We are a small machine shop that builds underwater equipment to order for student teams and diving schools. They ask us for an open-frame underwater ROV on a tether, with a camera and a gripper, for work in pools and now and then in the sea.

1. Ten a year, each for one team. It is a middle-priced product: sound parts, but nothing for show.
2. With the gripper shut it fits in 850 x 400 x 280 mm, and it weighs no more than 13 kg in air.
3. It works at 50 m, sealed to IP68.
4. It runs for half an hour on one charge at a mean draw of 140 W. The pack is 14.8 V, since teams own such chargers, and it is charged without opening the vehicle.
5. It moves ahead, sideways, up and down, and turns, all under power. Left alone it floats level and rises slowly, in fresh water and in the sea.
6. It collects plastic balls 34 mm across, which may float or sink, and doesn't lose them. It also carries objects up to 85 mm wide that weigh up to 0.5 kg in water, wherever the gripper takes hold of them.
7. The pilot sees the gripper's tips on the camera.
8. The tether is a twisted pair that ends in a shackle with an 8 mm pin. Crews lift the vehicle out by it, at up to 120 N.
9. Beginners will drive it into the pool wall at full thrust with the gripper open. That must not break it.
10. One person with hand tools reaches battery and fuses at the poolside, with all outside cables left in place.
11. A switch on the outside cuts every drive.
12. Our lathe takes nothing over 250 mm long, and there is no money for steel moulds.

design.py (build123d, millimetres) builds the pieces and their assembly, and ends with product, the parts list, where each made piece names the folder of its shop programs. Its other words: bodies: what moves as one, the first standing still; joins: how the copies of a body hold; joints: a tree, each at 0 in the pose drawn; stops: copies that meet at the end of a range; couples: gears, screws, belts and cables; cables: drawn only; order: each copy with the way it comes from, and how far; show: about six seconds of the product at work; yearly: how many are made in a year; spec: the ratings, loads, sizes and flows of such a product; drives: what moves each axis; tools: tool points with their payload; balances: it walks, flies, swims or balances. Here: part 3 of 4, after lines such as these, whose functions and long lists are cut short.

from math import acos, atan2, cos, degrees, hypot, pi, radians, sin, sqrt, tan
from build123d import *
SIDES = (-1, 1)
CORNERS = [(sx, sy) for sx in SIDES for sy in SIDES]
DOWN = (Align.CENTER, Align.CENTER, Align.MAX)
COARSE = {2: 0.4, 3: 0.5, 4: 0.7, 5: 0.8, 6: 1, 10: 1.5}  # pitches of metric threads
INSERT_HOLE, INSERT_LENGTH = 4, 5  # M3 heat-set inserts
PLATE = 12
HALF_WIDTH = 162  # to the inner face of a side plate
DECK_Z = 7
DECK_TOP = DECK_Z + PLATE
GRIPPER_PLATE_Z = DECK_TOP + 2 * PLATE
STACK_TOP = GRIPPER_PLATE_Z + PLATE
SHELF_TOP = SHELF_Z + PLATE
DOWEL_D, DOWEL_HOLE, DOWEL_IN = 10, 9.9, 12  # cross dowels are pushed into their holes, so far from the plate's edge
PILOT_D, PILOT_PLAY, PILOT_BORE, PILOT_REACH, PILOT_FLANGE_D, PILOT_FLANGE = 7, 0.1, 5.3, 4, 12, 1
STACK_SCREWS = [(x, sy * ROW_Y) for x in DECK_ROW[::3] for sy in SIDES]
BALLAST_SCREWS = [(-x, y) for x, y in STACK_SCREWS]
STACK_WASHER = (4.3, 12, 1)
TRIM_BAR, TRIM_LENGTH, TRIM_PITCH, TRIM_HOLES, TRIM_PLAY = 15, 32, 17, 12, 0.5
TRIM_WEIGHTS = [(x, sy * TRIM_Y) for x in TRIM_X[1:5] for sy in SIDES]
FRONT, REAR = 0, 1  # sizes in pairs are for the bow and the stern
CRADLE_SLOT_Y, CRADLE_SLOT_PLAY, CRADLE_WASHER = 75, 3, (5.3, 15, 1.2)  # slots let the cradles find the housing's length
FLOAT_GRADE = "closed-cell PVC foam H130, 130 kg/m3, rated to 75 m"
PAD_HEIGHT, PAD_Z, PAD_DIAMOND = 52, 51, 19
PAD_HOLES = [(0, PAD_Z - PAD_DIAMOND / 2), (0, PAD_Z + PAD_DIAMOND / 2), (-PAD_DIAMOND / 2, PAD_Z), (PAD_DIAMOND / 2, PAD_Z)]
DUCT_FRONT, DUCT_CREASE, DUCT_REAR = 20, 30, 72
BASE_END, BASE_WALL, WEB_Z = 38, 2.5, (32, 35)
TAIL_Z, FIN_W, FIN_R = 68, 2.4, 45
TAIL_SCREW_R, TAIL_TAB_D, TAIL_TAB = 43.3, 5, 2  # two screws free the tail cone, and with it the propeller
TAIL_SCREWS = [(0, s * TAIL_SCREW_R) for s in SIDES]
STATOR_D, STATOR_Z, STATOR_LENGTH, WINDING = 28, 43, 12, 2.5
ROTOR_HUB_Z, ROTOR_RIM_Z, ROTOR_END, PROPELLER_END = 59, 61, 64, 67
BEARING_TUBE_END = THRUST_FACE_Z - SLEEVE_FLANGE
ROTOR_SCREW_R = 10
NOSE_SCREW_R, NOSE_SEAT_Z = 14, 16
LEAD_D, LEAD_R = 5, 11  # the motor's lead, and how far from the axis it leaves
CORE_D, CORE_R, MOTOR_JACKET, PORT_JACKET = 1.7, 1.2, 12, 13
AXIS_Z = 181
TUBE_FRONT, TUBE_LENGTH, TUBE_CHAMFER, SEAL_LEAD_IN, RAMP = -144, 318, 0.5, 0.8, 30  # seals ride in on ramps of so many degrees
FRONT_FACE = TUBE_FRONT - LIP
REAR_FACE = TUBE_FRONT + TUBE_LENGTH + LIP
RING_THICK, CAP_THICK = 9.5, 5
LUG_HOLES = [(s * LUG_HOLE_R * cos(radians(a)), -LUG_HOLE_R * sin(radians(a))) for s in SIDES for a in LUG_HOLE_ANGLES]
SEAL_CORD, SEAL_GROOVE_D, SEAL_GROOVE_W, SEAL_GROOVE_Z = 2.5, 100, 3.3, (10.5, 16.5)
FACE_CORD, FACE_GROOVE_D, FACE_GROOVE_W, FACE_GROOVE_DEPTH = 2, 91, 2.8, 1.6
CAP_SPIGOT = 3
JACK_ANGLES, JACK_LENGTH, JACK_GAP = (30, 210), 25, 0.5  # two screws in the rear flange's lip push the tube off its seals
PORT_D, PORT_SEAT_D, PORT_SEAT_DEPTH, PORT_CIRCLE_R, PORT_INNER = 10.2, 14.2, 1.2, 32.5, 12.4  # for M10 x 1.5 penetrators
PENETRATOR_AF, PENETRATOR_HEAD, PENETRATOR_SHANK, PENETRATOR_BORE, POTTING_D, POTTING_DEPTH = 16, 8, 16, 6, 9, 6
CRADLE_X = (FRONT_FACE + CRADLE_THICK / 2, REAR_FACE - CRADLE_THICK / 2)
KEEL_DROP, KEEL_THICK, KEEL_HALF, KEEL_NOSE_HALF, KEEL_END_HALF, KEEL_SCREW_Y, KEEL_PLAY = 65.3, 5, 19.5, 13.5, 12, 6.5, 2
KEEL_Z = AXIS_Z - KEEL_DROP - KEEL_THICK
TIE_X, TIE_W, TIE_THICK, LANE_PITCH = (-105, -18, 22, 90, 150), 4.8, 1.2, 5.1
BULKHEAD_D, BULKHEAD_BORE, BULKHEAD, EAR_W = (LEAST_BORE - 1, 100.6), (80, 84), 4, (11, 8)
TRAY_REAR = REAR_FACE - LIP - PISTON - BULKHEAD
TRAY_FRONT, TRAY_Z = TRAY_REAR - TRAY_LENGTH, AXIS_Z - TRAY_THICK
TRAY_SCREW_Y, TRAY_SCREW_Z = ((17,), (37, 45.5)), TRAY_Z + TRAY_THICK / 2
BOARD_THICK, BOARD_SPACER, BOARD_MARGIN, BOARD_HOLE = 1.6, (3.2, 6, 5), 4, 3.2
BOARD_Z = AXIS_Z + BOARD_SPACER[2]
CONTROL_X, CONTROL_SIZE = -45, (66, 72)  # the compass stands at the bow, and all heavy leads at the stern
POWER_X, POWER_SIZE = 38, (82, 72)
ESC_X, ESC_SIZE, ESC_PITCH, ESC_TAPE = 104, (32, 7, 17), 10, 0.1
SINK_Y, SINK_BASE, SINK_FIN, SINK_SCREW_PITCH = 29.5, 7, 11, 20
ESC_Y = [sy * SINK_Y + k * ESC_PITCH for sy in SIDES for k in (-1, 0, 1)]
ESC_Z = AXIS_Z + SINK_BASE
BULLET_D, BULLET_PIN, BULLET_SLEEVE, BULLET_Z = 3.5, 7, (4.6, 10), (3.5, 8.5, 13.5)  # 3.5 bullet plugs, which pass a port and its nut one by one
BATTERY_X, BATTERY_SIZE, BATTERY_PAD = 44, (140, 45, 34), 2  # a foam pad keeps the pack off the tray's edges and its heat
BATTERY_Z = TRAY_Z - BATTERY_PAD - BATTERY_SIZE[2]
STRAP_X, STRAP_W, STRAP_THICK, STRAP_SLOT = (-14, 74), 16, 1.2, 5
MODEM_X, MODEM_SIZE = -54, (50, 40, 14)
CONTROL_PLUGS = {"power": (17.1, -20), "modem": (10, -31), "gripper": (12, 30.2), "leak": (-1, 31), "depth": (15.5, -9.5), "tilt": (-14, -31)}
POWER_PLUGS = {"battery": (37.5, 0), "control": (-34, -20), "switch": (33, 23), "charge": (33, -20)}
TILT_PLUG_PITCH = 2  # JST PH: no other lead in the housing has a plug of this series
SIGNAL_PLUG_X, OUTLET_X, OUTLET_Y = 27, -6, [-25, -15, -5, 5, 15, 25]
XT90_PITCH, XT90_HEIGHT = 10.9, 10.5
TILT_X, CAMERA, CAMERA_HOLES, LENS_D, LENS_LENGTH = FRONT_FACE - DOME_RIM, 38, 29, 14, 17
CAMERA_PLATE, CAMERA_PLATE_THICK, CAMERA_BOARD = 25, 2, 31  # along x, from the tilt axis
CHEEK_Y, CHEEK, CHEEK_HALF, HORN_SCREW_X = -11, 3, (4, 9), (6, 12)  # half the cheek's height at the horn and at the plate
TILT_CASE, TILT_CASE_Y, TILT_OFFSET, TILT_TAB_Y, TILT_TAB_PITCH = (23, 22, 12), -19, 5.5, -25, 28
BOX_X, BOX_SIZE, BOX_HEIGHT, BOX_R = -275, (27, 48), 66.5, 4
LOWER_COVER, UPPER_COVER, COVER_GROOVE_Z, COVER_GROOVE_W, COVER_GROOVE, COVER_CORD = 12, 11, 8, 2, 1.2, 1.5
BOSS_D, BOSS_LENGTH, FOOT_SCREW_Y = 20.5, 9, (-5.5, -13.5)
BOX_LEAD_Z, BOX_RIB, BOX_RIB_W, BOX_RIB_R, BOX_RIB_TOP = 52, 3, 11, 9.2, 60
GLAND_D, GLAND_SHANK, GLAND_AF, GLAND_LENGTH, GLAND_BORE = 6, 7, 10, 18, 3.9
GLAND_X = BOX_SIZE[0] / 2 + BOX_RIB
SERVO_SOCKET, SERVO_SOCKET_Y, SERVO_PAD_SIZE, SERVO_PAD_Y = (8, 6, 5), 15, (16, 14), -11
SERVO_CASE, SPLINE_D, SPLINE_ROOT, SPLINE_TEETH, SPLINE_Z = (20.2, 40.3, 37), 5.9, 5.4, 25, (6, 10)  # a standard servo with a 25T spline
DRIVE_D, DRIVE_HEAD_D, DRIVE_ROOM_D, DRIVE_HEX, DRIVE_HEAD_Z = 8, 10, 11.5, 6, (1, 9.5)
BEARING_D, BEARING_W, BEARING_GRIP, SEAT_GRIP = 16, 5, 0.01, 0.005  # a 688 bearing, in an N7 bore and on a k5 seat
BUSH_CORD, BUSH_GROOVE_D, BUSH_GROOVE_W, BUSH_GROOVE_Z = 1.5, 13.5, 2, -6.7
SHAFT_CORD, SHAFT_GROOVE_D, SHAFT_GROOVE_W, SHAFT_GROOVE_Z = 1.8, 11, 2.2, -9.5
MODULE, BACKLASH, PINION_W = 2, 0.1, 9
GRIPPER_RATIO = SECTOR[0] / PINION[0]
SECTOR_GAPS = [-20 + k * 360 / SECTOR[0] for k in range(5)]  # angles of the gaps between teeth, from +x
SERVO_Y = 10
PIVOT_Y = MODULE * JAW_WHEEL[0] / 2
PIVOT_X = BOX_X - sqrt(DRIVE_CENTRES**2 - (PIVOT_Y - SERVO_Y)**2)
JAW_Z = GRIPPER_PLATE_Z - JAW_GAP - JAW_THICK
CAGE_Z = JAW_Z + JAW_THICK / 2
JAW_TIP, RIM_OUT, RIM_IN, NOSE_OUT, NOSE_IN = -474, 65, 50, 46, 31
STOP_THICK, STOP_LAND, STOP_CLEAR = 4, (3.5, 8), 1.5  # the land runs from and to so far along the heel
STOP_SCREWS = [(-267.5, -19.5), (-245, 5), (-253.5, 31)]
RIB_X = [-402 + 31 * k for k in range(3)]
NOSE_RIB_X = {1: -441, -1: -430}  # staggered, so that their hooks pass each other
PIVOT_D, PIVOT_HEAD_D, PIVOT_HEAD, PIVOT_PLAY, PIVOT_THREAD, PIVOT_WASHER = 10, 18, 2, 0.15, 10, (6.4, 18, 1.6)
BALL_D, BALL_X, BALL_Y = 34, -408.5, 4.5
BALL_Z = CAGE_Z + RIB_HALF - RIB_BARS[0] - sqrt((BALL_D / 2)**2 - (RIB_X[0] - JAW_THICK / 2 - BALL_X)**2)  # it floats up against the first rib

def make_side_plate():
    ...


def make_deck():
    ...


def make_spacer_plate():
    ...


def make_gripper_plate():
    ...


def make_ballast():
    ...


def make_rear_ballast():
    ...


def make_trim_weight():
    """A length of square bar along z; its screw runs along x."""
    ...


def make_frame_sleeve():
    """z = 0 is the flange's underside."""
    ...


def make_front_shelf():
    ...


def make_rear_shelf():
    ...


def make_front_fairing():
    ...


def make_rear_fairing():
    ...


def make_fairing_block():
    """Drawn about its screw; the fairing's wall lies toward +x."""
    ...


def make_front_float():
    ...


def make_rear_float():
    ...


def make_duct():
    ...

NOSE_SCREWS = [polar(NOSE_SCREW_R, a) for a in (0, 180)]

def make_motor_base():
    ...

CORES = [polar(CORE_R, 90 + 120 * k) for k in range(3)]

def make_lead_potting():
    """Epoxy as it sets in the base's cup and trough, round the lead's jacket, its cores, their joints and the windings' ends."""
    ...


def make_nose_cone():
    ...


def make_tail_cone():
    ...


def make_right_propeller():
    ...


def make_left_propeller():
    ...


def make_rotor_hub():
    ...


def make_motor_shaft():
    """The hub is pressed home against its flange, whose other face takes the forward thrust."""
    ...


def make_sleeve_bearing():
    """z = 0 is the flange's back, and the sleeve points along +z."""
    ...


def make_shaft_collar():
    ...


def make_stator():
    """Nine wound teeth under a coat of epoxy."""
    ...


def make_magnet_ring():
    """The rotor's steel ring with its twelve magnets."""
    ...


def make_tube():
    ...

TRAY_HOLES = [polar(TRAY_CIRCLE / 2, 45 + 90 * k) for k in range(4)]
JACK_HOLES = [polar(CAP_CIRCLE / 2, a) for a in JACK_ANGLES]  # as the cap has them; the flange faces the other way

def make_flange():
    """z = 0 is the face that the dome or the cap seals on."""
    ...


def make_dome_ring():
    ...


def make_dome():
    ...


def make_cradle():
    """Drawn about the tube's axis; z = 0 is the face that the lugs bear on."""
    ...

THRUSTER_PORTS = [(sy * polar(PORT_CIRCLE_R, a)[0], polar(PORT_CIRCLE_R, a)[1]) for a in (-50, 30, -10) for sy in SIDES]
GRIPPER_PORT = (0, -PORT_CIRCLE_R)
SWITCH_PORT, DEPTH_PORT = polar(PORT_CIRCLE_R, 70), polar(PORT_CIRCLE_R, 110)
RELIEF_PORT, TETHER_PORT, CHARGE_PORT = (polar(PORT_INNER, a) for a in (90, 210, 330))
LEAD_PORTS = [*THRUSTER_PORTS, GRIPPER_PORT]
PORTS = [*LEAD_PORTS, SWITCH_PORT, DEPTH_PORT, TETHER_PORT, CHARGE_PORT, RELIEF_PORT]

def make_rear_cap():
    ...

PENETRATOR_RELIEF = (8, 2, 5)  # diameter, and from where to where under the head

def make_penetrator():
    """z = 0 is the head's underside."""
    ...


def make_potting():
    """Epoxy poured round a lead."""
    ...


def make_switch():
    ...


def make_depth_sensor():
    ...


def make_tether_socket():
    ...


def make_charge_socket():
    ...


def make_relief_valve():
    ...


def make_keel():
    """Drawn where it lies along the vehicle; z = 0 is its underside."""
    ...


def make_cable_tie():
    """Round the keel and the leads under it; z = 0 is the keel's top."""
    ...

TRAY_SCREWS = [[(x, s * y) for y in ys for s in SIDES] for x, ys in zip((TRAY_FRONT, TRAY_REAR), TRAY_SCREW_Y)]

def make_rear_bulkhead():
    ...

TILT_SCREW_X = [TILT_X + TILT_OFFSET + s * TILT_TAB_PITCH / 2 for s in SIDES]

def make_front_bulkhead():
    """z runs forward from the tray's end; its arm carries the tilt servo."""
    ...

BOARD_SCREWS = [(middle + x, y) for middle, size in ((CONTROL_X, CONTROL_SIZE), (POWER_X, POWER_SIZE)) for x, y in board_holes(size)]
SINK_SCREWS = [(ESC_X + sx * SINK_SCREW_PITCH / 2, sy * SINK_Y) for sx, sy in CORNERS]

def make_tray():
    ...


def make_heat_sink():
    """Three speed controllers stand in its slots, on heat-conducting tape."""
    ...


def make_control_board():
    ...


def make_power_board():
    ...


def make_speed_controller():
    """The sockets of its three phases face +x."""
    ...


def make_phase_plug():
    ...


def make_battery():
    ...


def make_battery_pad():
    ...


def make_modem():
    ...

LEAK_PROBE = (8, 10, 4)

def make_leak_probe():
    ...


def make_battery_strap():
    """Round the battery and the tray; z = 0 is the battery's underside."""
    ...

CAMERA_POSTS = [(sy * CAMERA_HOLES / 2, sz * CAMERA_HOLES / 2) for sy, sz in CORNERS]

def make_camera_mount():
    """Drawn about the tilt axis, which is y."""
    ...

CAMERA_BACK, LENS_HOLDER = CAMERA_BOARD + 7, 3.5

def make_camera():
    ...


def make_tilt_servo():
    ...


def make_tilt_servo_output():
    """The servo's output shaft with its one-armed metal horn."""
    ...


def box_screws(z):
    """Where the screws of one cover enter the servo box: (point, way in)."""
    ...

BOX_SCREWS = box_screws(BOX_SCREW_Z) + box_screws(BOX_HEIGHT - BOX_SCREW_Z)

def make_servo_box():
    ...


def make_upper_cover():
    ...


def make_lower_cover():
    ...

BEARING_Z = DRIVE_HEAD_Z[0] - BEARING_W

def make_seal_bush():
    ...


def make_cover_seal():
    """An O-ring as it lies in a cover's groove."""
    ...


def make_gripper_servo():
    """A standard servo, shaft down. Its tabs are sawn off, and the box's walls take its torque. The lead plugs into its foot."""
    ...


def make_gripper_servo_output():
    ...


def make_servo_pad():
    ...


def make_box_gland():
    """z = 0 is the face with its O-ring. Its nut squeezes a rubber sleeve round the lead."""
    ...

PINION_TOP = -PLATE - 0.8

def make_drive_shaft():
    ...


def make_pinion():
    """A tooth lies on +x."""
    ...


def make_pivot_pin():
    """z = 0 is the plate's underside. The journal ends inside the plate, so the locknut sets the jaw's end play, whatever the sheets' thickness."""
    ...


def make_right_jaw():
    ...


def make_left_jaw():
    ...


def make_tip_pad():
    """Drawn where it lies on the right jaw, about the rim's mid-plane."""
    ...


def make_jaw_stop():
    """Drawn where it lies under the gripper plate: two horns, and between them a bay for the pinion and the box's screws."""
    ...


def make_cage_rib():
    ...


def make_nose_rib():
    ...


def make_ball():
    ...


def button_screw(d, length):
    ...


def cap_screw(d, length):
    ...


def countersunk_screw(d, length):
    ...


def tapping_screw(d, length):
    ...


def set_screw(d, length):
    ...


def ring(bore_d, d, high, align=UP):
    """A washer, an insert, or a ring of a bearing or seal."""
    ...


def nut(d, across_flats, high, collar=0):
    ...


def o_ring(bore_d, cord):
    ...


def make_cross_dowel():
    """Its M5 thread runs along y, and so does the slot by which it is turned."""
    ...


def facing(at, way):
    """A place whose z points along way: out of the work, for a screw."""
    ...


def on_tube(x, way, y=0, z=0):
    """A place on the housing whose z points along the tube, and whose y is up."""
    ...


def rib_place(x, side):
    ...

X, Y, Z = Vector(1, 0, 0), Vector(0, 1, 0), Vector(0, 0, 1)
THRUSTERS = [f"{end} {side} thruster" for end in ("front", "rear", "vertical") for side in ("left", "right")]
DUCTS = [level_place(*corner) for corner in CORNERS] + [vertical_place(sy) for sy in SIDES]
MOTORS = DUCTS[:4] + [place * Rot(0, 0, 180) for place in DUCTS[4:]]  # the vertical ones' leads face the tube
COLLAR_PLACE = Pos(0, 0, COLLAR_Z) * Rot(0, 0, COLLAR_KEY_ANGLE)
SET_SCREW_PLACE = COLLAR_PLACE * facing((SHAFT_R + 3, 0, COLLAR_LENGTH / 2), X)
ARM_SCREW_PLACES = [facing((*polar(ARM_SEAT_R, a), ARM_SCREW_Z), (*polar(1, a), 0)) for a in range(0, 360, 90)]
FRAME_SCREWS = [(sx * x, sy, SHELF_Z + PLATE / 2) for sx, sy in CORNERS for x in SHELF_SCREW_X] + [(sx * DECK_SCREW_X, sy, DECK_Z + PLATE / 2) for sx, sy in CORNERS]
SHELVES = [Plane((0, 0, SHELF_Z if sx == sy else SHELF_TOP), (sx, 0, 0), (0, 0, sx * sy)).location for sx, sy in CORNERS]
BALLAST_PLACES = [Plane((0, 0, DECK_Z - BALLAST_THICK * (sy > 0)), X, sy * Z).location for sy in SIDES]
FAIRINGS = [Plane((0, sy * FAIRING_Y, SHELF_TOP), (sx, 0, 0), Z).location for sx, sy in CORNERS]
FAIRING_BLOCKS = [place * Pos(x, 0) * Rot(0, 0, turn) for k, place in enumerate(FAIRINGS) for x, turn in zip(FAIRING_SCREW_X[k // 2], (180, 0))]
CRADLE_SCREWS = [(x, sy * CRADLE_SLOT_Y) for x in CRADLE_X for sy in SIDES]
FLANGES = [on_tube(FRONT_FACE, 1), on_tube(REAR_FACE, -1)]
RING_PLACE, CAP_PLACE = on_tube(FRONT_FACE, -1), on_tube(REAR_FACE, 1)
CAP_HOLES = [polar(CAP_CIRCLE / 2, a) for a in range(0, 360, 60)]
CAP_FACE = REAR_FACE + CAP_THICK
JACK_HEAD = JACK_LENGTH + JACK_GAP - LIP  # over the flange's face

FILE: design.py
PHASE_PLUGS = [(ESC_X + ESC_SIZE[0] / 2, y, ESC_Z + z) for y in ESC_Y for z in BULLET_Z]
TILT_PLACE = Pos(TILT_X, 0, AXIS_Z)
BOX_PLACE = Pos(BOX_X, 0, STACK_TOP)
MESH_LINE = degrees(atan2(SERVO_Y - PIVOT_Y, BOX_X - PIVOT_X))
DRIVE_PLACE = BOX_PLACE * Pos(0, SERVO_Y, 0) * Rot(0, 0, 180 + MESH_LINE - GRIPPER_RATIO * (SECTOR_GAPS[1] - MESH_LINE))  # a tooth of the pinion stands in the sector's second gap
RIB_SCREWS = [(x, side * y, CAGE_Z) for side in SIDES for x, y in [*((x, RIM_OUT) for x in RIB_X), (NOSE_RIB_X[side], NOSE_OUT)]]
LEAK_AT = Vector(TRAY_REAR - LEAK_PROBE[0] / 2, 0, AXIS_Z - 47.5)

if __name__ == "__main__":
    side_plate, spacer, ballast, cradle, flange = make_side_plate(), make_spacer_plate(), make_ballast(), make_cradle(), make_flange()
    front_shelf, rear_shelf, front_fairing, rear_fairing = make_front_shelf(), make_rear_shelf(), make_front_fairing(), make_rear_fairing()
    duct, base, nose, tail, left, right = make_duct(), make_motor_base(), make_nose_cone(), make_tail_cone(), make_left_propeller(), make_right_propeller()
    hub, shaft, sleeve, collar, stator, magnets = make_rotor_hub(), make_motor_shaft(), make_sleeve_bearing(), make_shaft_collar(), make_stator(), make_magnet_ring()
    penetrator, potting, esc, strap, dowel = make_penetrator(), make_potting(), make_speed_controller(), make_battery_strap(), make_cross_dowel()
    cage_rib, nose_rib, pin, cover_seal, block = make_cage_rib(), make_nose_rib(), make_pivot_pin(), make_cover_seal(), make_fairing_block()
    m5x30, m5x20, m4x18, m4x12, m3x16, m3x12, m3x8 = (button_screw(*size) for size in ((5, 30), (5, 20), (4, 18), (4, 12), (3, 16), (3, 12), (3, 8)))
    m4x55, jack, m3x14, m3x10, m2x6, grub = cap_screw(4, 55), cap_screw(3, JACK_LENGTH), cap_screw(3, 14), cap_screw(3, 10), cap_screw(2, 6), set_screw(3, 3)
    sunk4x16, sunk4x12, sunk3x16, sunk3x10, sunk2x5 = (countersunk_screw(*size) for size in ((4, 16), (4, 12), (3, 16), (3, 10), (2, 5)))
    st35, long_st29, st29, st22 = tapping_screw(3.5, 22), tapping_screw(2.9, 13), tapping_screw(2.9, 9.5), tapping_screw(2.2, 6.5)
    insert, washer5, washer6, thin_nut, locknut = ring(3, INSERT_HOLE, INSERT_LENGTH, DOWN), ring(*CRADLE_WASHER), ring(*PIVOT_WASHER), nut(10, 16, 5), nut(6, 10, 5.2, 1.8)
    piston_seal, face_seal, port_seal = o_ring(SEAL_GROOVE_D, SEAL_CORD), o_ring(FACE_GROOVE_D, FACE_CORD), o_ring(11, 1.5)
    lead_potting, frame_sleeve, tie, sink, phase_plug = make_lead_potting(), make_frame_sleeve(), make_cable_tie(), make_heat_sink(), make_phase_plug()
    washer4, board_spacer, front_float, rear_float = ring(*STACK_WASHER), ring(*BOARD_SPACER), make_front_float(), make_rear_float()
    rear_ballast, trim_weight, tip_pad = make_rear_ballast(), make_trim_weight(), make_tip_pad()
    assembly = Compound(children=[
        Plane((0, -HALF_WIDTH, 0), X, -Y).location * side_plate,  # Side plate-1
        Plane((0, HALF_WIDTH + PLATE, 0), X, -Y).location * side_plate,  # Side plate-2
        Location((0, 0, DECK_Z)) * make_deck(),  # Deck-1
        *[Location((0, 0, DECK_TOP + k * PLATE)) * spacer for k in range(2)],  # Spacer plate
        Location((0, 0, GRIPPER_PLATE_Z)) * make_gripper_plate(),  # Gripper plate-1
        *[place * ballast for place in BALLAST_PLACES],  # Ballast
        *[place * rear_ballast for place in BALLAST_PLACES],  # Rear ballast
        *[Plane((x, y, DECK_Z + TRIM_BAR / 2), Z, Y).location * trim_weight for x, y in TRIM_WEIGHTS],  # Trim weight
        *[Location((x, y, DECK_Z + TRIM_BAR)) * m5x20 for x, y in TRIM_WEIGHTS],  # Trim screw
        *[Location((x, y, z)) * washer4 for screws, z in ((STACK_SCREWS, STACK_TOP), (BALLAST_SCREWS, DECK_TOP)) for x, y in screws],  # Stack washer
        *[Location((x, y, STACK_TOP + STACK_WASHER[2])) * m4x55 for x, y in STACK_SCREWS],  # Stack screw
        *[Location((x, y, DECK_TOP + STACK_WASHER[2])) * m4x18 for x, y in BALLAST_SCREWS],  # Ballast screw
        *[place * front_shelf for place in SHELVES[:2]],  # Front shelf
        *[place * rear_shelf for place in SHELVES[2:]],  # Rear shelf
        *[Location((x, sy * (HALF_WIDTH - DOWEL_IN), z)) * dowel for x, sy, z in FRAME_SCREWS],  # Cross dowel
        *[facing((x, sy * (HALF_WIDTH + PLATE), z), sy * Y) * frame_sleeve for x, sy, z in FRAME_SCREWS],  # Frame sleeve
        *[facing((x, sy * (HALF_WIDTH + PLATE + PILOT_FLANGE), z), sy * Y) * m5x30 for x, sy, z in FRAME_SCREWS],  # Frame screw
        *[place * cradle for place in FLANGES],  # Cradle
        *[Location((x, y, SHELF_TOP)) * washer5 for x, y in CRADLE_SCREWS],  # Cradle washer
        *[Location((x, y, SHELF_TOP + CRADLE_WASHER[2])) * m5x20 for x, y in CRADLE_SCREWS],  # Cradle screw
        Location((0, 0, KEEL_Z)) * make_keel(),  # Keel-1
        *[facing((CRADLE_X[FRONT], sy * KEEL_SCREW_Y, KEEL_Z), -Z) * m4x12 for sy in SIDES],  # Front keel screw
        *[facing((CRADLE_X[REAR], sy * KEEL_SCREW_Y, KEEL_Z), -Z) * sunk4x12 for sy in SIDES],  # Rear keel screw
        *[Location((x, 0, KEEL_Z + KEEL_THICK)) * tie for x in TIE_X],  # Cable tie
        *[place * front_float for place in FAIRINGS[:2]],  # Front float
        *[place * rear_float for place in FAIRINGS[2:]],  # Rear float
        *[place * front_fairing for place in FAIRINGS[:2]],  # Front fairing
        *[place * rear_fairing for place in FAIRINGS[2:]],  # Rear fairing
        *[place * block for place in FAIRING_BLOCKS],  # Fairing block
        *[place * facing((0, 0, -PLATE), -Z) * st35 for place in FAIRING_BLOCKS],  # Fairing screw

        *[place * duct for place in DUCTS],  # Duct
        *[place * facing((x, PAD_HEIGHT, z), Y) * insert for place in DUCTS for x, z in PAD_HOLES],  # Pad insert
        *[place * facing((x, PAD_HEIGHT + PLATE, z), Y) * m3x16 for place in DUCTS for x, z in PAD_HOLES],  # Pad screw
        *[place * tail for place in DUCTS],  # Tail cone

        *[place * Pos(x, y, TAIL_Z + TAIL_TAB) * st22 for place in DUCTS for x, y in TAIL_SCREWS],  # Tail screw
        *[place * base for place in MOTORS],  # Motor base
        *[place * at * st29 for place in MOTORS for at in ARM_SCREW_PLACES],  # Arm screw
        *[place * nose for place in MOTORS],  # Nose cone
        *[place * facing((x, y, NOSE_SEAT_Z), -Z) * long_st29 for place in MOTORS for x, y in NOSE_SCREWS],  # Nose screw
        *[place * at * sleeve for place in MOTORS for at in (Pos(0, 0, WEB_Z[0]), facing((0, 0, BEARING_TUBE_END), -Z))],  # Sleeve bearing
        *[place * stator for place in MOTORS],  # Motor stator
        *[place * lead_potting for place in MOTORS],  # Lead potting
        *[place * magnets for place in MOTORS],  # Motor rotor
        *[place * hub for place in MOTORS],  # Rotor hub
        *[place * shaft for place in MOTORS],  # Motor shaft
        *[place * COLLAR_PLACE * collar for place in MOTORS],  # Shaft collar
        *[place * SET_SCREW_PLACE * grub for place in MOTORS],  # Collar set screw
        *[place * left for place in MOTORS[::2]],  # Left propeller
        *[place * right for place in MOTORS[1::2]],  # Right propeller
        *[place * Pos(s * ROTOR_SCREW_R, 0, PROPELLER_END) * m3x8 for place in MOTORS for s in SIDES],  # Hub screw

        on_tube(TUBE_FRONT, 1) * make_tube(),  # Tube-1
        *[place * flange for place in FLANGES],  # Flange
        *[place * Pos(0, 0, z) * piston_seal for place in FLANGES for z in SEAL_GROOVE_Z],  # Piston O-ring
        *[place * Pos(0, 0, FACE_GROOVE_DEPTH / 2) * face_seal for place in FLANGES],  # Face O-ring
        RING_PLACE * make_dome(),  # Dome-1
        RING_PLACE * make_dome_ring(),  # Dome ring-1
        *[RING_PLACE * Pos(x, y, RING_THICK) * m3x14 for x, y in CAP_HOLES + LUG_HOLES],  # Ring screw
        CAP_PLACE * make_rear_cap(),  # Rear cap-1
        *[CAP_PLACE * Pos(x, y, CAP_THICK) * m3x10 for x, y in CAP_HOLES + LUG_HOLES],  # Cap screw
        *[CAP_PLACE * Pos(x, y, JACK_HEAD) * jack for x, y in JACK_HOLES],  # Jack screw
        *[on_tube(CAP_FACE - PORT_SEAT_DEPTH / 2, 1, *port) * port_seal for port in PORTS],  # Port O-ring
        *[on_tube(CAP_FACE, 1, *port) * penetrator for port in LEAD_PORTS],  # Penetrator
        *[on_tube(CAP_FACE + PENETRATOR_HEAD - POTTING_DEPTH, 1, *port) * potting for port in LEAD_PORTS],  # Potting
        on_tube(CAP_FACE, 1, *SWITCH_PORT) * make_switch(),  # Stop switch-1
        on_tube(CAP_FACE, 1, *DEPTH_PORT) * make_depth_sensor(),  # Depth sensor-1
        on_tube(CAP_FACE, 1, *TETHER_PORT) * make_tether_socket(),  # Tether socket-1
        on_tube(CAP_FACE, 1, *CHARGE_PORT) * make_charge_socket(),  # Charge socket-1
        on_tube(CAP_FACE, 1, *RELIEF_PORT) * make_relief_valve(),  # Relief valve-1
        *[on_tube(REAR_FACE - CAP_SPIGOT, -1, *port) * thin_nut for port in PORTS],  # Port nut

        on_tube(TRAY_REAR, 1) * make_rear_bulkhead(),  # Rear bulkhead-1
        *[on_tube(TRAY_REAR, -1, *at) * m3x10 for at in TRAY_HOLES],  # Bulkhead screw
        Location((0, 0, TRAY_Z)) * make_tray(),  # Tray-1
        on_tube(TRAY_FRONT, -1) * make_front_bulkhead(),  # Front bulkhead-1
        *[facing((x - BULKHEAD, y, TRAY_SCREW_Z), -X) * m3x10 for x, y in TRAY_SCREWS[FRONT]],  # Front tray screw
        *[facing((x + BULKHEAD, y, TRAY_SCREW_Z), X) * sunk3x10 for x, y in TRAY_SCREWS[REAR]],  # Rear tray screw
        *[Location((x, y, AXIS_Z)) * board_spacer for x, y in BOARD_SCREWS],  # Board spacer
        Location((CONTROL_X, 0, BOARD_Z)) * make_control_board(),  # Control board-1
        Location((POWER_X, 0, BOARD_Z)) * make_power_board(),  # Power board-1
        *[Location((x, y, BOARD_Z + BOARD_THICK)) * m3x12 for x, y in BOARD_SCREWS],  # Board screw
        *[Location((ESC_X, sy * SINK_Y, AXIS_Z)) * sink for sy in SIDES],  # Heat sink
        *[facing((x, y, TRAY_Z), -Z) * m3x12 for x, y in SINK_SCREWS],  # Sink screw
        *[Location((ESC_X, y, ESC_Z)) * esc for y in ESC_Y],  # Speed controller
        *[facing(at, X) * phase_plug for at in PHASE_PLUGS],  # Phase plug
        Location((BATTERY_X, 0, TRAY_Z - BATTERY_PAD)) * make_battery_pad(),  # Battery pad-1
        Location((BATTERY_X, 0, BATTERY_Z)) * make_battery(),  # Battery-1
        *[Location((x, 0, BATTERY_Z)) * strap for x in STRAP_X],  # Battery strap
        Location((MODEM_X, 0, TRAY_Z - MODEM_SIZE[2])) * make_modem(),  # Modem-1
        Location(LEAK_AT) * make_leak_probe(),  # Leak probe-1
        TILT_PLACE * make_tilt_servo(),  # Tilt servo-1
        TILT_PLACE * make_tilt_servo_output(),  # Tilt servo output-1
        *[facing((x, TILT_TAB_Y + 2, AXIS_Z), Y) * st22 for x in TILT_SCREW_X],  # Tilt servo screw
        TILT_PLACE * make_camera_mount(),  # Camera mount-1
        *[TILT_PLACE * facing((x, CHEEK_Y, 0), Y) * m2x6 for x in HORN_SCREW_X],  # Horn screw
        TILT_PLACE * make_camera(),  # Camera-1
        *[TILT_PLACE * facing((CAMERA_BOARD + BOARD_THICK, y, z), X) * st22 for y, z in CAMERA_POSTS],  # Camera screw

        Location((0, 0, GRIPPER_PLATE_Z - STOP_THICK)) * make_jaw_stop(),  # Jaw stop-1
        *[Location((x, y, STACK_TOP)) * sunk4x16 for x, y in STOP_SCREWS],  # Jaw stop screw
        BOX_PLACE * make_servo_box(),  # Servo box-1
        BOX_PLACE * make_lower_cover(),  # Lower cover-1
        BOX_PLACE * Plane((0, 0, BOX_HEIGHT), X, -Z).location * make_upper_cover(),  # Upper cover-1
        *[BOX_PLACE * Pos(0, 0, z) * cover_seal for z in (COVER_GROOVE_Z, BOX_HEIGHT - COVER_GROOVE_Z)],  # Cover O-ring
        *[BOX_PLACE * facing(at, -Vector(way)) * sunk2x5 for at, way in BOX_SCREWS],  # Cover screw
        *[facing((BOX_X, y, GRIPPER_PLATE_Z), -Z) * sunk3x16 for y in FOOT_SCREW_Y],  # Box screw
        BOX_PLACE * facing((GLAND_X, 0, BOX_LEAD_Z), X) * make_box_gland(),  # Box gland-1
        BOX_PLACE * make_gripper_servo(),  # Gripper servo-1
        BOX_PLACE * Pos(0, 0, LOWER_COVER + SERVO_CASE[2]) * make_servo_pad(),  # Servo pad-1
        DRIVE_PLACE * make_gripper_servo_output(),  # Gripper servo output-1
        DRIVE_PLACE * make_drive_shaft(),  # Drive shaft-1
        DRIVE_PLACE * Pos(0, 0, BEARING_Z) * ring(DRIVE_D, 10.6, BEARING_W),  # Bearing inner ring-1
        DRIVE_PLACE * Pos(0, 0, BEARING_Z) * ring(10.7, BEARING_D, BEARING_W),  # Bearing outer ring-1
        DRIVE_PLACE * make_seal_bush(),  # Seal bush-1
        DRIVE_PLACE * Pos(0, 0, BUSH_GROOVE_Z) * o_ring(BUSH_GROOVE_D, BUSH_CORD),  # Bush O-ring-1
        DRIVE_PLACE * Pos(0, 0, SHAFT_GROOVE_Z) * o_ring(SHAFT_GROOVE_D - 2 * SHAFT_CORD + 0.1, SHAFT_CORD),  # Shaft O-ring-1
        DRIVE_PLACE * Pos(0, 0, PINION_TOP - PINION_W) * make_pinion(),  # Pinion-1
        DRIVE_PLACE * facing((0, 0, PINION_TOP - PINION_W), -Z) * ring(3.2, 9, 0.8),  # Pinion washer-1
        DRIVE_PLACE * facing((0, 0, PINION_TOP - PINION_W - 0.8), -Z) * m3x8,  # Pinion screw-1
        *[Location((PIVOT_X, side * PIVOT_Y, GRIPPER_PLATE_Z)) * pin for side in SIDES],  # Pivot pin
        *[Location((PIVOT_X, side * PIVOT_Y, STACK_TOP)) * washer6 for side in SIDES],  # Pivot washer
        *[Location((PIVOT_X, side * PIVOT_Y, STACK_TOP + PIVOT_WASHER[2])) * locknut for side in SIDES],  # Pivot nut
        Location((PIVOT_X, -PIVOT_Y, JAW_Z)) * make_left_jaw(),  # Left jaw-1
        Location((PIVOT_X, PIVOT_Y, JAW_Z)) * make_right_jaw(),  # Right jaw-1
        *[rib_place(x, side) * cage_rib for side in SIDES for x in RIB_X],  # Cage rib
        *[rib_place(NOSE_RIB_X[side], side) * nose_rib for side in SIDES],  # Nose rib
        *[Plane((0, 0, CAGE_Z), X, side * Z).location * tip_pad for side in SIDES],  # Tip pad
        *[facing(at, (0, at[1], 0)) * sunk3x16 for at in RIB_SCREWS],  # Rib screw
        Location((BALL_X, BALL_Y, BALL_Z)) * make_ball(),  # Ball-1
    ])


# ---------------------------------------------------------------- the product

def copies(name, first, last=None):
    return [f"{name}-{k}" for k in range(first, (last or first) + 1)]


def share(name, k, each):
    """The copies that belong to the k-th unit, counted from 0, if each unit has so many."""
    return copies(name, k * each + 1, (k + 1) * each)


def put(names, way=None, travel=0, **more):
    step = {"put": [names] if isinstance(names, str) else names, **more}
    return {**step, "from": tuple(way), "travel": travel} if way else step


def axis_of(place):
    return Plane(place).z_dir


def propeller_of(k):
    return f"{'Right' if k % 2 else 'Left'} propeller-{k // 2 + 1}"


def thruster_steps(k):
    n, flow, pad = k + 1, axis_of(MOTORS[k]), Plane(DUCTS[k]).y_dir
    sleeves = share("Sleeve bearing", k, 2)
    return [
        {"group": f"rotor {n}", "steps": [put(f"Rotor hub-{n}"), put(f"Motor shaft-{n}", -flow, 10), put(f"Motor rotor-{n}", -flow, 45)]},
        {"group": f"motor {n}", "steps": [
            put(f"Motor base-{n}"), put(sleeves[0], -flow, 25), put(f"Motor stator-{n}", flow, 25), put(f"Lead potting-{n}", in_place="poured"),
            put(sleeves[1], flow, 10), put(f"@rotor {n}", flow, 45),
            put(f"Shaft collar-{n}", -flow, 20), put(f"Collar set screw-{n}", axis_of(MOTORS[k] * SET_SCREW_PLACE), 25), put(propeller_of(k), flow, 35),
            put(share("Hub screw", k, 2), flow, 15), put(f"Nose cone-{n}", -flow, 15), put(share("Nose screw", k, 2), -flow, 25)]},
        {"group": THRUSTERS[k], "steps": [
            put(f"Duct-{n}"), put(share("Pad insert", k, 4), pad, 10), put(f"@motor {n}", -flow, 60),
            *[put(name, axis_of(MOTORS[k] * at), 15) for name, at in zip(share("Arm screw", k, 4), ARM_SCREW_PLACES)],
            put(f"Tail cone-{n}", flow, 15), put(share("Tail screw", k, 2), flow, 15)]},
    ]


def fairing_of(k, piece="fairing"):
    return f"{('Front', 'Rear')[k // 2]} {piece}-{k % 2 + 1}"


def fairing_steps(k):
    inner, outer = share("Fairing block", k, 2)
    return {"group": f"fairing {k + 1}", "steps": [put(fairing_of(k, "float")), put(inner, -Z, 20), put(fairing_of(k), Z, 70), put(outer, -Z, 20)]}


def end_steps(end):
    """The bow's or the stern's cradle with its shelves and level thrusters."""
    word = ("Front", "Rear")[end]
    steps = [put(f"Cradle-{end + 1}"), put(copies(f"{word} shelf", 1, 2), Z, 20), put(share("Cradle washer", end, 2), Z, 10), put(share("Cradle screw", end, 2), Z, 25),
             put(share("Cross dowel", end, 4), Z, 20)]
    for k in (2 * end, 2 * end + 1):
        steps += [put(f"@{THRUSTERS[k]}", (0, CORNERS[k][1], 0), 120), put(share("Pad screw", k, 4), Z, 25)]
    return {"group": ("bow", "stern")[end], "steps": steps}


def frame_screw_steps(numbers, way):
    return [put([f"{name}-{n}" for n in numbers], way, 35) for name in ("Frame sleeve", "Frame screw")]


def cover_screw_steps(k):
    names = share("Cover screw", k, 8)
    return [put([name for name, (_, w) in zip(names, box_screws(0)) if w == tuple(way)], -way, 10) for way in (X, -X, Y, -Y)]


def jaw_steps(k):
    side, word = SIDES[k], ("Left", "Right")[k]
    return {"group": f"{word.lower()} half cage", "steps": [
        put(f"{word} jaw-1"), put(f"Tip pad-{k + 1}", Z, 15), put([*share("Cage rib", k, 3), f"Nose rib-{k + 1}"], -side * Y, 25), put(share("Rib screw", k, 4), side * Y, 20)]}


FITTINGS = ["Stop switch-1", "Depth sensor-1", "Tether socket-1", "Charge socket-1", "Relief valve-1"]
# The battery is charged in place, through its socket, with the relief valve's plug out.
# Service: with that plug and the dome ring's four lug screws out, the two jack screws push tube and dome off forward, and lay battery, fuses and boards bare.
# O-rings that are "opened" are stretched over their piece, or folded into an inside groove
# Leads have no steps. Each thruster is on the frame before its penetrator goes into the cap, and the gripper's lead goes into its gland last
ORDER = [
    *[step for k in range(6) for step in thruster_steps(k)],
    *[fairing_steps(k) for k in range(4)],
    end_steps(FRONT), end_steps(REAR),
    *[{"group": f"penetrator {n}", "steps": [put(f"Penetrator-{n}"), put(f"Potting-{n}", in_place="poured")]} for n in range(1, 8)],
    {"group": "electronics", "steps": [
        put("Tray-1"), put("Front bulkhead-1", -X, 20), put(copies("Front tray screw", 1, 2), -X, 80), put(["Tilt servo-1", "Tilt servo output-1"], Y, 30),
        put(copies("Tilt servo screw", 1, 2), Y, 20), put("Camera mount-1", Y, 20), put(copies("Horn screw", 1, 2), Y, 50),
        put("Camera-1", path=[(LENS_LENGTH + 1, 0, 0), (0, 0, 60)]), put(copies("Camera screw", 1, 4), X, 15),
        put(copies("Heat sink", 1, 2), Z, 20), put(copies("Sink screw", 1, 4), -Z, 20), put(copies("Speed controller", 1, 6), Z, 20),
        put("Battery pad-1", -Z, 10), put("Battery-1", -Z, 20), put(copies("Battery strap", 1, 2), in_place="tied"), put("Modem-1", -Z, 20),
        put(copies("Board spacer", 1, 8), Z, 10), put(["Control board-1", "Power board-1"], Z, 30), put(copies("Board screw", 1, 8), Z, 20),
        put("Rear bulkhead-1", X, 20), put(copies("Rear tray screw", 1, 4), X, 20), put("Leak probe-1", -Z, 20),
        put("Flange-2", X, 20), put(copies("Bulkhead screw", 1, 4), -X, 15), put(copies("Piston O-ring", 3, 4), in_place="opened"), put("Face O-ring-2", X, 10)]},
    {"group": "dome end", "steps": [
        put("Flange-1"), put(copies("Piston O-ring", 1, 2), in_place="opened"), put("Face O-ring-1", -X, 10), put("Dome-1", -X, 15),
        put("Dome ring-1", -X, 60), put(copies("Ring screw", 1, 6), -X, 20)]},
    {"group": "hull", "steps": [put("Tube-1"), put("@dome end", -X, 40)]},
    {"group": "upper cover", "steps": [put("Upper cover-1"), put("Cover O-ring-2", in_place="opened")]},
    {"group": "seal bush", "steps": [put("Seal bush-1"), put("Bush O-ring-1", in_place="opened"), put("Shaft O-ring-1", in_place="opened")]},
    {"group": "lower cover", "steps": [
        put("Lower cover-1"), put("Cover O-ring-1", in_place="opened"), put(["Bearing outer ring-1", "Bearing inner ring-1"], -Z, 20),
        put("@seal bush", -Z, 15), put("Drive shaft-1", Z, 40)]},
    {"group": "gripper drive", "steps": [
        put("Servo box-1"), put("@lower cover", -Z, 20), *cover_screw_steps(0), put(["Gripper servo-1", "Gripper servo output-1"], Z, 65),
        put("Box gland-1", X, 15), put("Servo pad-1", Z, 20), put("@upper cover", Z, 15), *cover_screw_steps(1)]},
    jaw_steps(0), jaw_steps(1),
    {"group": "gripper", "steps": [
        put("Gripper plate-1"), put("Jaw stop-1", -Z, 10), put(copies("Jaw stop screw", 1, len(STOP_SCREWS)), Z, 20),
        put("@gripper drive", Z, 40), put(copies("Box screw", 1, 2), -Z, 25), put("Pinion-1", -Z, 15), put("Pinion washer-1", -Z, 10),
        put("Pinion screw-1", -Z, 15), put("@right half cage", -Z, 60),
        put("Ball-1", -Y, 40),  # the ball is no part of the build: the open cage catches it at work
        put("@left half cage", -Y, 90), put(copies("Pivot pin", 1, 2), -Z, 40), put(copies("Pivot washer", 1, 2), Z, 15),
        put(copies("Pivot nut", 1, 2), Z, 15)]},  # run down until the jaw just swings freely, and not tightened
    {"group": "skid", "steps": [
        put("Deck-1"), put(copies("Cross dowel", 9, 12), Z, 20), put(copies("Ballast", 1, 2) + copies("Rear ballast", 1, 2), -Z, 15),
        put("Spacer plate-1", Z, 20), put("Spacer plate-2", Z, 20),
        put("@gripper", Z, 30), put(copies("Stack washer", 1, 8), Z, 10), put(copies("Stack screw", 1, 4) + copies("Ballast screw", 1, 4), Z, 60),
        put(copies("Trim weight", 1, len(TRIM_WEIGHTS)), Z, 55), put(copies("Trim screw", 1, len(TRIM_WEIGHTS)), Z, 55)]},
    put("Side plate-1"), put("@bow", Y, 30), *frame_screw_steps((1, 2), -Y), put("@stern", Y, 30), *frame_screw_steps((5, 6), -Y),
    put("Side plate-2", Y, 30), *frame_screw_steps((3, 4, 7, 8), Y),
    put(f"@{THRUSTERS[4]}", Z, 120), put(share("Pad screw", 4, 4), -Y, 25), put(f"@{THRUSTERS[5]}", Z, 120), put(share("Pad screw", 5, 4), Y, 25),
    put("Rear cap-1", X, 20), put(copies("Cap screw", 7, 10), X, 20), put(copies("Port O-ring", 1, len(PORTS)), X, 10),
    *[put(f"@penetrator {n}", X, 25) for n in range(1, 8)], put(FITTINGS, X, 25), put(copies("Port nut", 1, len(PORTS)), -X, 15),
    put("@electronics", path=[(-15, 0, 0), (0, 0, 140)]), put(copies("Cap screw", 1, 6), X, 20), put(copies("Phase plug", 1, len(PHASE_PLUGS)), X, 10),
    # The front cradle's two screws are left loose until here: it slides in its slots to the ring's lugs, and they are tightened before the fairings cover them.
    put("@hull", -X, 340), put(copies("Ring screw", 7, 10), -X, 20), put(copies("Jack screw", 1, 2), X, 20),
    put("Keel-1", -Z, 15), put(copies("Rear keel screw", 1, 2) + copies("Front keel screw", 1, 2), -Z, 15), put(copies("Cable tie", 1, len(TIE_X)), in_place="tied"),
    *[put(f"@fairing {k + 1}", Z, 80) for k in range(4)], put(copies("Fairing screw", 1, 8), -Z, 30),
    put("@skid", -Z, 130), *frame_screw_steps((9, 11), -Y), *frame_screw_steps((10, 12), Y),
]


def lead(d, corners, finish="black rubber", first_on="frame"):
    """A cable along straight runs between corners, which it rounds at a little over three diameters."""
    corners = [Vector(c) for c in corners]
    ways = [(b - a).normalized() for a, b in zip(corners, corners[1:])]
    through = [(corners[0], ways[0])]
    for corner, a, b in zip(corners[1:], ways, ways[1:]):
        turn, r = radians(a.get_angle(b)), 3.3 * d
        reach = r * tan(turn / 2)
        through += [(corner - a * reach, a), (corner + (b - a).normalized() * r * (1 / cos(turn / 2) - 1), (a + b).normalized()), (corner + b * reach, b)]
    through.append((corners[-1], ways[-1]))
    return {"d": d, "finish": finish, "through": [["frame" if k else first_on, tuple(at), tuple(way)] for k, (at, way) in enumerate(through)]}


BOARD_TOP = BOARD_Z + BOARD_THICK
INSIDE_CAP, JACKET_END = CAP_FACE - PENETRATOR_SHANK, CAP_FACE + PENETRATOR_HEAD - PORT_JACKET
LOW_RUN, OUTLET_RUN, HIGH_RUN = 206, 217, 222  # heights at which leads cross the boards, clear of their plugs
LANE_Z, FAN_X = KEEL_Z - LEAD_D / 2, (162, 186)
LANES = [sy * n * LANE_PITCH for n in (1, 3, 2) for sy in SIDES] + [0]  # under the keel: front, rear and vertical thrusters, left and right, then the gripper
FANS = [sy * y for y in (21, 32, 26.5) for sy in SIDES] + [15.5]  # and where they rise beside the keel's tail
TURN_X = [x for x in (211, 223, 217) for _ in SIDES] + [211]
PHASES = [(z, core, colour) for z, core, colour in zip(BULLET_Z, (CORES[1], CORES[2], CORES[0]), ("blue", "green", "white"))]
ESC_FRONT, MODEM_Z = ESC_X - ESC_SIZE[0] / 2, TRAY_Z - MODEM_SIZE[2] / 2


def to_plug(middle, at, height):
    """The last two corners of a lead that comes down into a plug."""
    return [(middle + at[0], at[1], height), (middle + at[0], at[1], BOARD_TOP)]


def in_port(port, x, core=(0, 0)):
    return x, port[0] + core[0], AXIS_Z + port[1] + core[1]


def to_port(k):
    """From the last tie out beside the keel's tail, up well ahead of its eye, and forward into a penetrator."""
    return [(FAN_X[0], LANES[k], LANE_Z), (FAN_X[1], FANS[k], LANE_Z), (TURN_X[k], FANS[k], LANE_Z), in_port(LEAD_PORTS[k], TURN_X[k]), in_port(LEAD_PORTS[k], JACKET_END)]


def thruster_lead(k):
    start, out = (MOTORS[k] * Pos(0, LEAD_R, DUCT_FRONT + MOTOR_JACKET)).position, -axis_of(MOTORS[k])
    if k < 4:
        clear = start + out * (DUCT_FRONT + MOTOR_JACKET)
        run = [clear, *((clear.X + (y - clear.Y) * out.X / out.Y, y, LANE_Z) for y in (CORNERS[k][1] * 48, LANES[k]))]
    else:
        run = [(0, start.Y, LANE_Z), (0, LANES[k], LANE_Z)]
    return lead(LEAD_D, [start, *run, *to_port(k)])


def winding_tails(k):
    """The cores of a thruster's lead, from the jacket's end to their sleeved joints on the windings, all inside the resin."""
    return [lead(CORE_D, [(MOTORS[k] * Pos(x, LEAD_R + y, z)).position for z in (DUCT_FRONT + MOTOR_JACKET, STATOR_Z - WINDING)], f"{colour} plastic")
            for _, (x, y), colour in PHASES]


def phase_cores(k):
    """The same cores in the housing, from the jacket's end to their plugs."""
    port, y, cores = THRUSTER_PORTS[k], ESC_Y[(2, 3, 0, 5, 1, 4)[k]], []
    for n, (z, core, colour) in enumerate(PHASES):
        plug, rise_x = (PHASE_PLUGS[0][0] + BULLET_SLEEVE[1], y, ESC_Z + z), 137 + 3 * n
        if port[1] > 0:
            run = [in_port(port, 156, core), (141, *plug[1:])]
        else:
            run = [in_port(port, 165, core), *(in_port((y, port[1]), x, core) for x in (157, rise_x)), (rise_x, *plug[1:])]
        cores.append(lead(CORE_D, [in_port(port, JACKET_END, core), *run, plug], f"{colour} plastic"))
    return cores


def gripper_core(n, colour):
    """Beside the battery, and round the tray's edge to the control board."""
    core, (x, y) = CORES[n], CONTROL_PLUGS["gripper"]
    run = [Vector(at) + Vector(0, *core) for at in ((140, 0, AXIS_Z + GRIPPER_PORT[1]), (122, 31, 158), (10, 31, 158), (-6, 42, 168))]
    rise = [(-16 + 2 * n, 42 + core[0], 168 + core[1]), (-16 + 2 * n, 42, 201 + n)]
    return lead(CORE_D, [in_port(GRIPPER_PORT, JACKET_END, core), *run, *rise, *to_plug(CONTROL_X, (x + 1.7 * (n - 1), y), 201 + n)], f"{colour} plastic")


def battery_core(y, colour):
    """From the battery's rear end up through the tray's notch, and forward into the inlet plug."""
    rear, low, high = BATTERY_X + BATTERY_SIZE[0] / 2, BATTERY_Z + 11, BOARD_TOP + XT90_HEIGHT / 2
    return lead(5.5, [(rear, y, low), (rear + 21, y, low), (rear + 21, y, high), (POWER_X + POWER_PLUGS["battery"][0], y, high)], f"{colour} plastic")


def to_controller(y, esc_y, height, z):
    """The last corners of a lead that comes over the power board into a speed controller's front."""
    return [(POWER_X + 14, y, height), (ESC_FRONT - 10, esc_y, ESC_Z + z), (ESC_FRONT, esc_y, ESC_Z + z)]


def tilt_core(k, colour):
    """One of the three cores of the tilt servo's lead."""
    x, y = CONTROL_PLUGS["tilt"]
    run = [(TILT_X + TILT_OFFSET + TILT_CASE[0] / 2, -38, AXIS_Z), (-100, -38, AXIS_Z), (-100, -38, 200), (-92, -26, 202), (-76, -26, 203)]
    return lead(1.2, [*(Vector(at) + Y * 1.3 * k for at in run), *to_plug(CONTROL_X, (x + TILT_PLUG_PITCH * k, y), 203 + 1.3 * k)], f"{colour} plastic")


GLAND_AT = BOX_PLACE.position + Vector(GLAND_X, 0, BOX_LEAD_Z)

# Supply rails
#   14.8 V, 74 A at peak: the battery (4 cells, 5 Ah, 25 C, whose protection trips at 100 A), through an XT90 plug, the power board's shunt and its transistor
#     switch. The stop switch on the rear cap holds that switch on, so opening it cuts every drive. The control board reads the shunt.
#   14.8 V, 12 A at peak, six times: a 20 A fuse and an XT30 outlet for each speed controller, so a jammed thruster takes nothing else with it.
#   14.8 V, 2 A: through a 3 A fuse of its own to the control board, and from there to the modem, which feeds the camera.
#   6 V, 3 A: the control board's step-down converter, for the two servos alone. A shunt reads the gripper's current: the jaws move in small steps, and stop
#     or back off at 0.8 A, the servo's rated 0.8 N m, which is 1.8 N m at the jaws.
#   3.3 V, 0.1 A: the control board's regulator, for the microcontroller and the attitude, depth and leak sensors.
#   Charging, 2.5 A: from the socket on the rear cap through a 4 A fuse and a diode, which keeps the socket dead in the water.
# Each thruster (sensorless, no brake) has a 30 A speed controller, a pulse output on the control board, and a three-core lead through a penetrator, with a
# bullet plug on each core. Each servo has its own potentiometer and a three-core lead to the control board. All plugs on the cap's leads pass an M10 nut.
# The three plugs of three poles on the control board are of three series, so none fits another's socket: supply JST XH, tilt servo JST PH, gripper CLIK-Mate.
# The tether plugs into the socket on the rear cap, whose twisted pair goes to the modem; the control board talks to the modem by a serial line.
# The tether's thimble is shackled to the keel's eye, which takes its pull; the tether is not drawn
# The small leads' two to four cores are drawn as one strand, and the plugs on the boards are left off
CABLES = [
    *[thruster_lead(k) for k in range(6)],
    *[core for k in range(6) for core in winding_tails(k) + phase_cores(k)],
    *[lead(2.6, [*to_plug(POWER_X, (OUTLET_X, y), OUTLET_RUN)[::-1], *to_controller(y, esc_y, OUTLET_RUN, 8)], "red plastic") for y, esc_y in zip(OUTLET_Y, ESC_Y)],
    *[lead(1.4, [*to_plug(CONTROL_X, (SIGNAL_PLUG_X, y), HIGH_RUN)[::-1], *to_controller(y, esc_y, HIGH_RUN, 14)], "white plastic") for y, esc_y in zip(OUTLET_Y, ESC_Y)],
    battery_core(-XT90_PITCH / 2, "red"), battery_core(XT90_PITCH / 2, "black"),
    lead(2, [*to_plug(POWER_X, POWER_PLUGS["control"], LOW_RUN)[::-1], *to_plug(CONTROL_X, CONTROL_PLUGS["power"], LOW_RUN)], "red plastic"),
    lead(1.6, [in_port(SWITCH_PORT, INSIDE_CAP), in_port(SWITCH_PORT, ESC_X), *to_plug(POWER_X, POWER_PLUGS["switch"], AXIS_Z + SWITCH_PORT[1])], "yellow plastic"),
    lead(1.6, [in_port(DEPTH_PORT, INSIDE_CAP), *to_plug(CONTROL_X, CONTROL_PLUGS["depth"], AXIS_Z + DEPTH_PORT[1])], "green plastic"),
    lead(2, [in_port(CHARGE_PORT, INSIDE_CAP), in_port(CHARGE_PORT, 160), (145, 0, LOW_RUN + 2), (ESC_X, 0, LOW_RUN + 2),
             *to_plug(POWER_X, POWER_PLUGS["charge"], LOW_RUN + 2)], "red plastic"),
    lead(1.6, [in_port(TETHER_PORT, INSIDE_CAP), in_port(TETHER_PORT, 160), (146, -14, 166), (122, -28, 166), (MODEM_X + 18, -34, 166),
               (MODEM_X + 18, -MODEM_SIZE[1] / 2, 166)], "yellow plastic"),
    lead(2, [(MODEM_X, -MODEM_SIZE[1] / 2, MODEM_Z), (MODEM_X, -42, MODEM_Z), (MODEM_X, -42, LOW_RUN), *to_plug(CONTROL_X, CONTROL_PLUGS["modem"], LOW_RUN)], "grey plastic"),
    lead(2, [(TILT_X + CAMERA_BACK, 0, AXIS_Z), (-106, 0, AXIS_Z), (-106, 0, 208), (-91, 0, 208), (-91, 0, 150), (MODEM_X, 0, 150), (MODEM_X, 0, TRAY_Z - MODEM_SIZE[2])],
         "grey plastic", first_on="camera"),  # its loop gives the tilt its slack
    *[tilt_core(k, colour) for k, colour in ((-1, "brown"), (0, "red"), (1, "orange"))],
    lead(1.4, [LEAK_AT + Vector(-LEAK_PROBE[0] / 2, 0, 2), (132, 0, LEAK_AT.Z + 2), (118, 28, 148), (-20, 28, 148), (-34, 42, 166), (-34, 42, LOW_RUN),
               *to_plug(CONTROL_X, CONTROL_PLUGS["leak"], LOW_RUN)], "green plastic"),
    lead(LEAD_D, [GLAND_AT, GLAND_AT + X * 2 * GLAND_LENGTH, (FRONT_FACE - 20, 0, LANE_Z), *to_port(6)]),
    lead(2, [GLAND_AT, GLAND_AT - X * GLAND_X, GLAND_AT + Vector(-GLAND_X, SERVO_SOCKET_Y - SERVO_SOCKET[1] / 2, 0)], "orange plastic"),
    *[gripper_core(n, colour) for n, colour in enumerate(("red", "brown", "orange"))],
]


def made(folder, material, finish, **more):
    return {"folder": folder, "material": material, "finish": finish, **more}


def stainless(size):
    return {"bought": size, "material": "stainless steel 316", "finish": "stainless steel"}


def unit(name, grams, finish="black plastic", **more):
    return {"bought": name, "grams": grams, "finish": finish, **more}


def thread(d, start, end, male=False):
    return {"male": male, "d": d, "pitch": COARSE[d], "from": start, "to": end}


def nitrile(size):
    return {"bought": size, "material": "rubber NBR", "finish": "black rubber"}


FRAME_GREY, BLACK, WHITE, RED, ANODISED = "#564b5b plastic", "#101010 plastic", "white plastic", "#d00000 plastic", "#3c3c3c anodised aluminium"
ALUMINIUM, STEEL, ACETAL = "aluminium 6061-T6", "stainless steel 316", "acetal (POM)"
M10_SHANK = [thread(10, (0, 0, 0), (0, 0, -PENETRATOR_SHANK), male=True)]
MOTOR = "frameless brushless outer-rotor motor, stator 28 x 12, 9 slots 12 poles, 300 rpm/V, 14.8 V 12 A, epoxy coated, sensorless"
GRIPPER_SERVO = "standard metal-gear servo with potentiometer, 6 V, 2.5 N m, 25T spline, 40.3 x 20.2 x 37, 3-pole socket in its foot, tabs sawn off"
TILT_SERVO = "micro metal-gear servo with potentiometer and horn, 6 V, 0.2 N m"

product = {
    "name": "Open-frame underwater ROV with cage gripper",
    "yearly": 10,
    "pieces": {
        "Side plate": made("side_plate", "HDPE", FRAME_GREY),
        "Deck": made("deck", "HDPE", FRAME_GREY),
        "Spacer plate": made("spacer_plate", "HDPE", FRAME_GREY),
        "Gripper plate": made("gripper_plate", "HDPE", FRAME_GREY),
        "Front shelf": made("front_shelf", "HDPE", FRAME_GREY),
        "Rear shelf": made("rear_shelf", "HDPE", FRAME_GREY),
        "Ballast": made("ballast", STEEL, "stainless steel"),
        "Rear ballast": made("rear_ballast", STEEL, "stainless steel"),
        "Trim weight": made("trim_weight", STEEL, "stainless steel"),
        "Cradle": made("cradle", ALUMINIUM, ANODISED),
        # The floats are rigid closed-cell PVC foam of subsea grade H130: 130 kg/m3, crushes at 2.4 MPa or more, rated to 75 m
        "Front float": made("front_float", "foam", "yellow plastic", grade=FLOAT_GRADE),
        "Rear float": made("rear_float", "foam", "yellow plastic", grade=FLOAT_GRADE),
        "Front fairing": made("front_fairing", "ABS", WHITE),
        "Rear fairing": made("rear_fairing", "ABS", WHITE),
        "Fairing block": made("fairing_block", "ASA", WHITE),
        "Keel": made("keel", ALUMINIUM, ANODISED),
        "Frame sleeve": made("frame_sleeve", STEEL, "stainless steel"),
        "Stack washer": stainless("wide washer ISO 7093, 4.3 x 12 x 1"),
        "Stack screw": stainless("ISO4762 M4x55 with thread lock"),
        "Ballast screw": stainless("ISO7380 M4x18 with thread lock"),
        "Trim screw": stainless("ISO7380 M5x20 with nylon locking patch"),
        "Frame screw": stainless("ISO7380 M5x30 with thread lock"),
        "Cross dowel": {**stainless("slotted cross dowel M5, 10 x 12"), "threads": [thread(5, (0, -DOWEL_D / 2, 0), (0, DOWEL_D / 2, 0))]},
        "Cradle washer": stainless("wide washer ISO 7093, 5.3 x 15 x 1.2"),
        "Cradle screw": stainless("ISO7380 M5x20 with thread lock"),
        "Fairing screw": stainless("TAPPING 3.5x22"),
        "Front keel screw": stainless("ISO7380 M4x12 with thread lock"),
        "Rear keel screw": stainless("ISO10642 M4x12 with thread lock"),
        "Cable tie": unit("cable tie 4.8 x 160", 0.7, material="PA6"),

        "Duct": made("duct", "ASA", BLACK),
        "Tail cone": made("tail_cone", "ASA", BLACK),
        "Motor base": made("motor_base", "ASA", BLACK),
        "Nose cone": made("nose_cone", "ASA", BLACK),
        "Left propeller": made("left_propeller", "ASA", RED),
        "Right propeller": made("right_propeller", "ASA", RED),
        "Sleeve bearing": unit("flanged plain bearing ISO 3547, 5 x 7 x 5, flange 11 x 1, self-lubricating PPS grade for running under water, PV 0.74 MPa m/s dry", 0.3,
                               "grey plastic"),
        "Rotor hub": made("rotor_hub", ALUMINIUM, ANODISED),
        "Motor shaft": made("motor_shaft", STEEL, "stainless steel"),
        "Shaft collar": made("shaft_collar", STEEL, "stainless steel"),
        "Motor stator": unit(MOTOR, 48, "copper"),
        "Motor rotor": unit(MOTOR, 33, "black paint"),
        "Lead potting": unit("marine epoxy potting resin", 4),
        "Pad insert": stainless("INSERT M3x5"),
        "Pad screw": stainless("ISO7380 M3x16 with nylon locking patch"),
        "Arm screw": stainless("TAPPING 2.9x9.5"),
        "Nose screw": stainless("TAPPING 2.9x13"),
        "Tail screw": stainless("TAPPING 2.2x6.5"),
        "Hub screw": stainless("ISO7380 M3x8 with nylon locking patch"),
        "Collar set screw": stainless("ISO4026 M3x3 with thread lock"),

        "Tube": made("tube", "acrylic", "#3c3c3c plastic"),
        "Flange": made("flange", ALUMINIUM, ANODISED),
        "Dome ring": made("dome_ring", ALUMINIUM, ANODISED),
        "Rear cap": made("rear_cap", ALUMINIUM, ANODISED),
        "Penetrator": made("penetrator", ALUMINIUM, ANODISED, threads=[thread(10, (0, 0, -PENETRATOR_RELIEF[2]), (0, 0, -PENETRATOR_SHANK), male=True)]),
        "Dome": unit("optical acrylic dome for a 4 inch housing", 65, "clear", material="acrylic"),
        "Piston O-ring": nitrile("ORING 100x2.5"),
        "Face O-ring": nitrile("ORING 91x2"),
        "Port O-ring": nitrile("ORING 11x1.5"),
        "Potting": unit("marine epoxy potting resin", 0.7),
        "Stop switch": unit("sealed rotary switch M10, 120 V 5 A", 14, "red paint", material=ALUMINIUM, threads=M10_SHANK),
        "Depth sensor": unit("pressure sensor 30 bar, M10, 3.3 V I2C", 10, "red paint", material=ALUMINIUM, threads=M10_SHANK),
        "Tether socket": unit("underwater bulkhead connector M10, 2 poles", 20, material=ALUMINIUM, threads=M10_SHANK),
        "Charge socket": unit("underwater bulkhead connector M10, 2 poles, 5 A, with blanking cap", 20, material=ALUMINIUM, threads=M10_SHANK),
        "Relief valve": unit("pressure relief valve M10, opens at 0.7 bar, with a plug that unscrews to vent", 16, "red paint", material=ALUMINIUM, threads=M10_SHANK),
        "Port nut": stainless("ISO4035 M10"),
        "Ring screw": stainless("ISO4762 M3x14"),
        "Cap screw": stainless("ISO4762 M3x10"),
        "Jack screw": stainless(f"ISO4762 M3x{JACK_LENGTH} with nylon locking patch"),

        "Tray": made("tray", ALUMINIUM, "aluminium"),
        "Heat sink": made("heat_sink", ALUMINIUM, "aluminium"),
        "Rear bulkhead": made("rear_bulkhead", ALUMINIUM, "aluminium"),
        "Front bulkhead": made("front_bulkhead", "PETG", BLACK),
        "Camera mount": made("camera_mount", "PETG", WHITE),
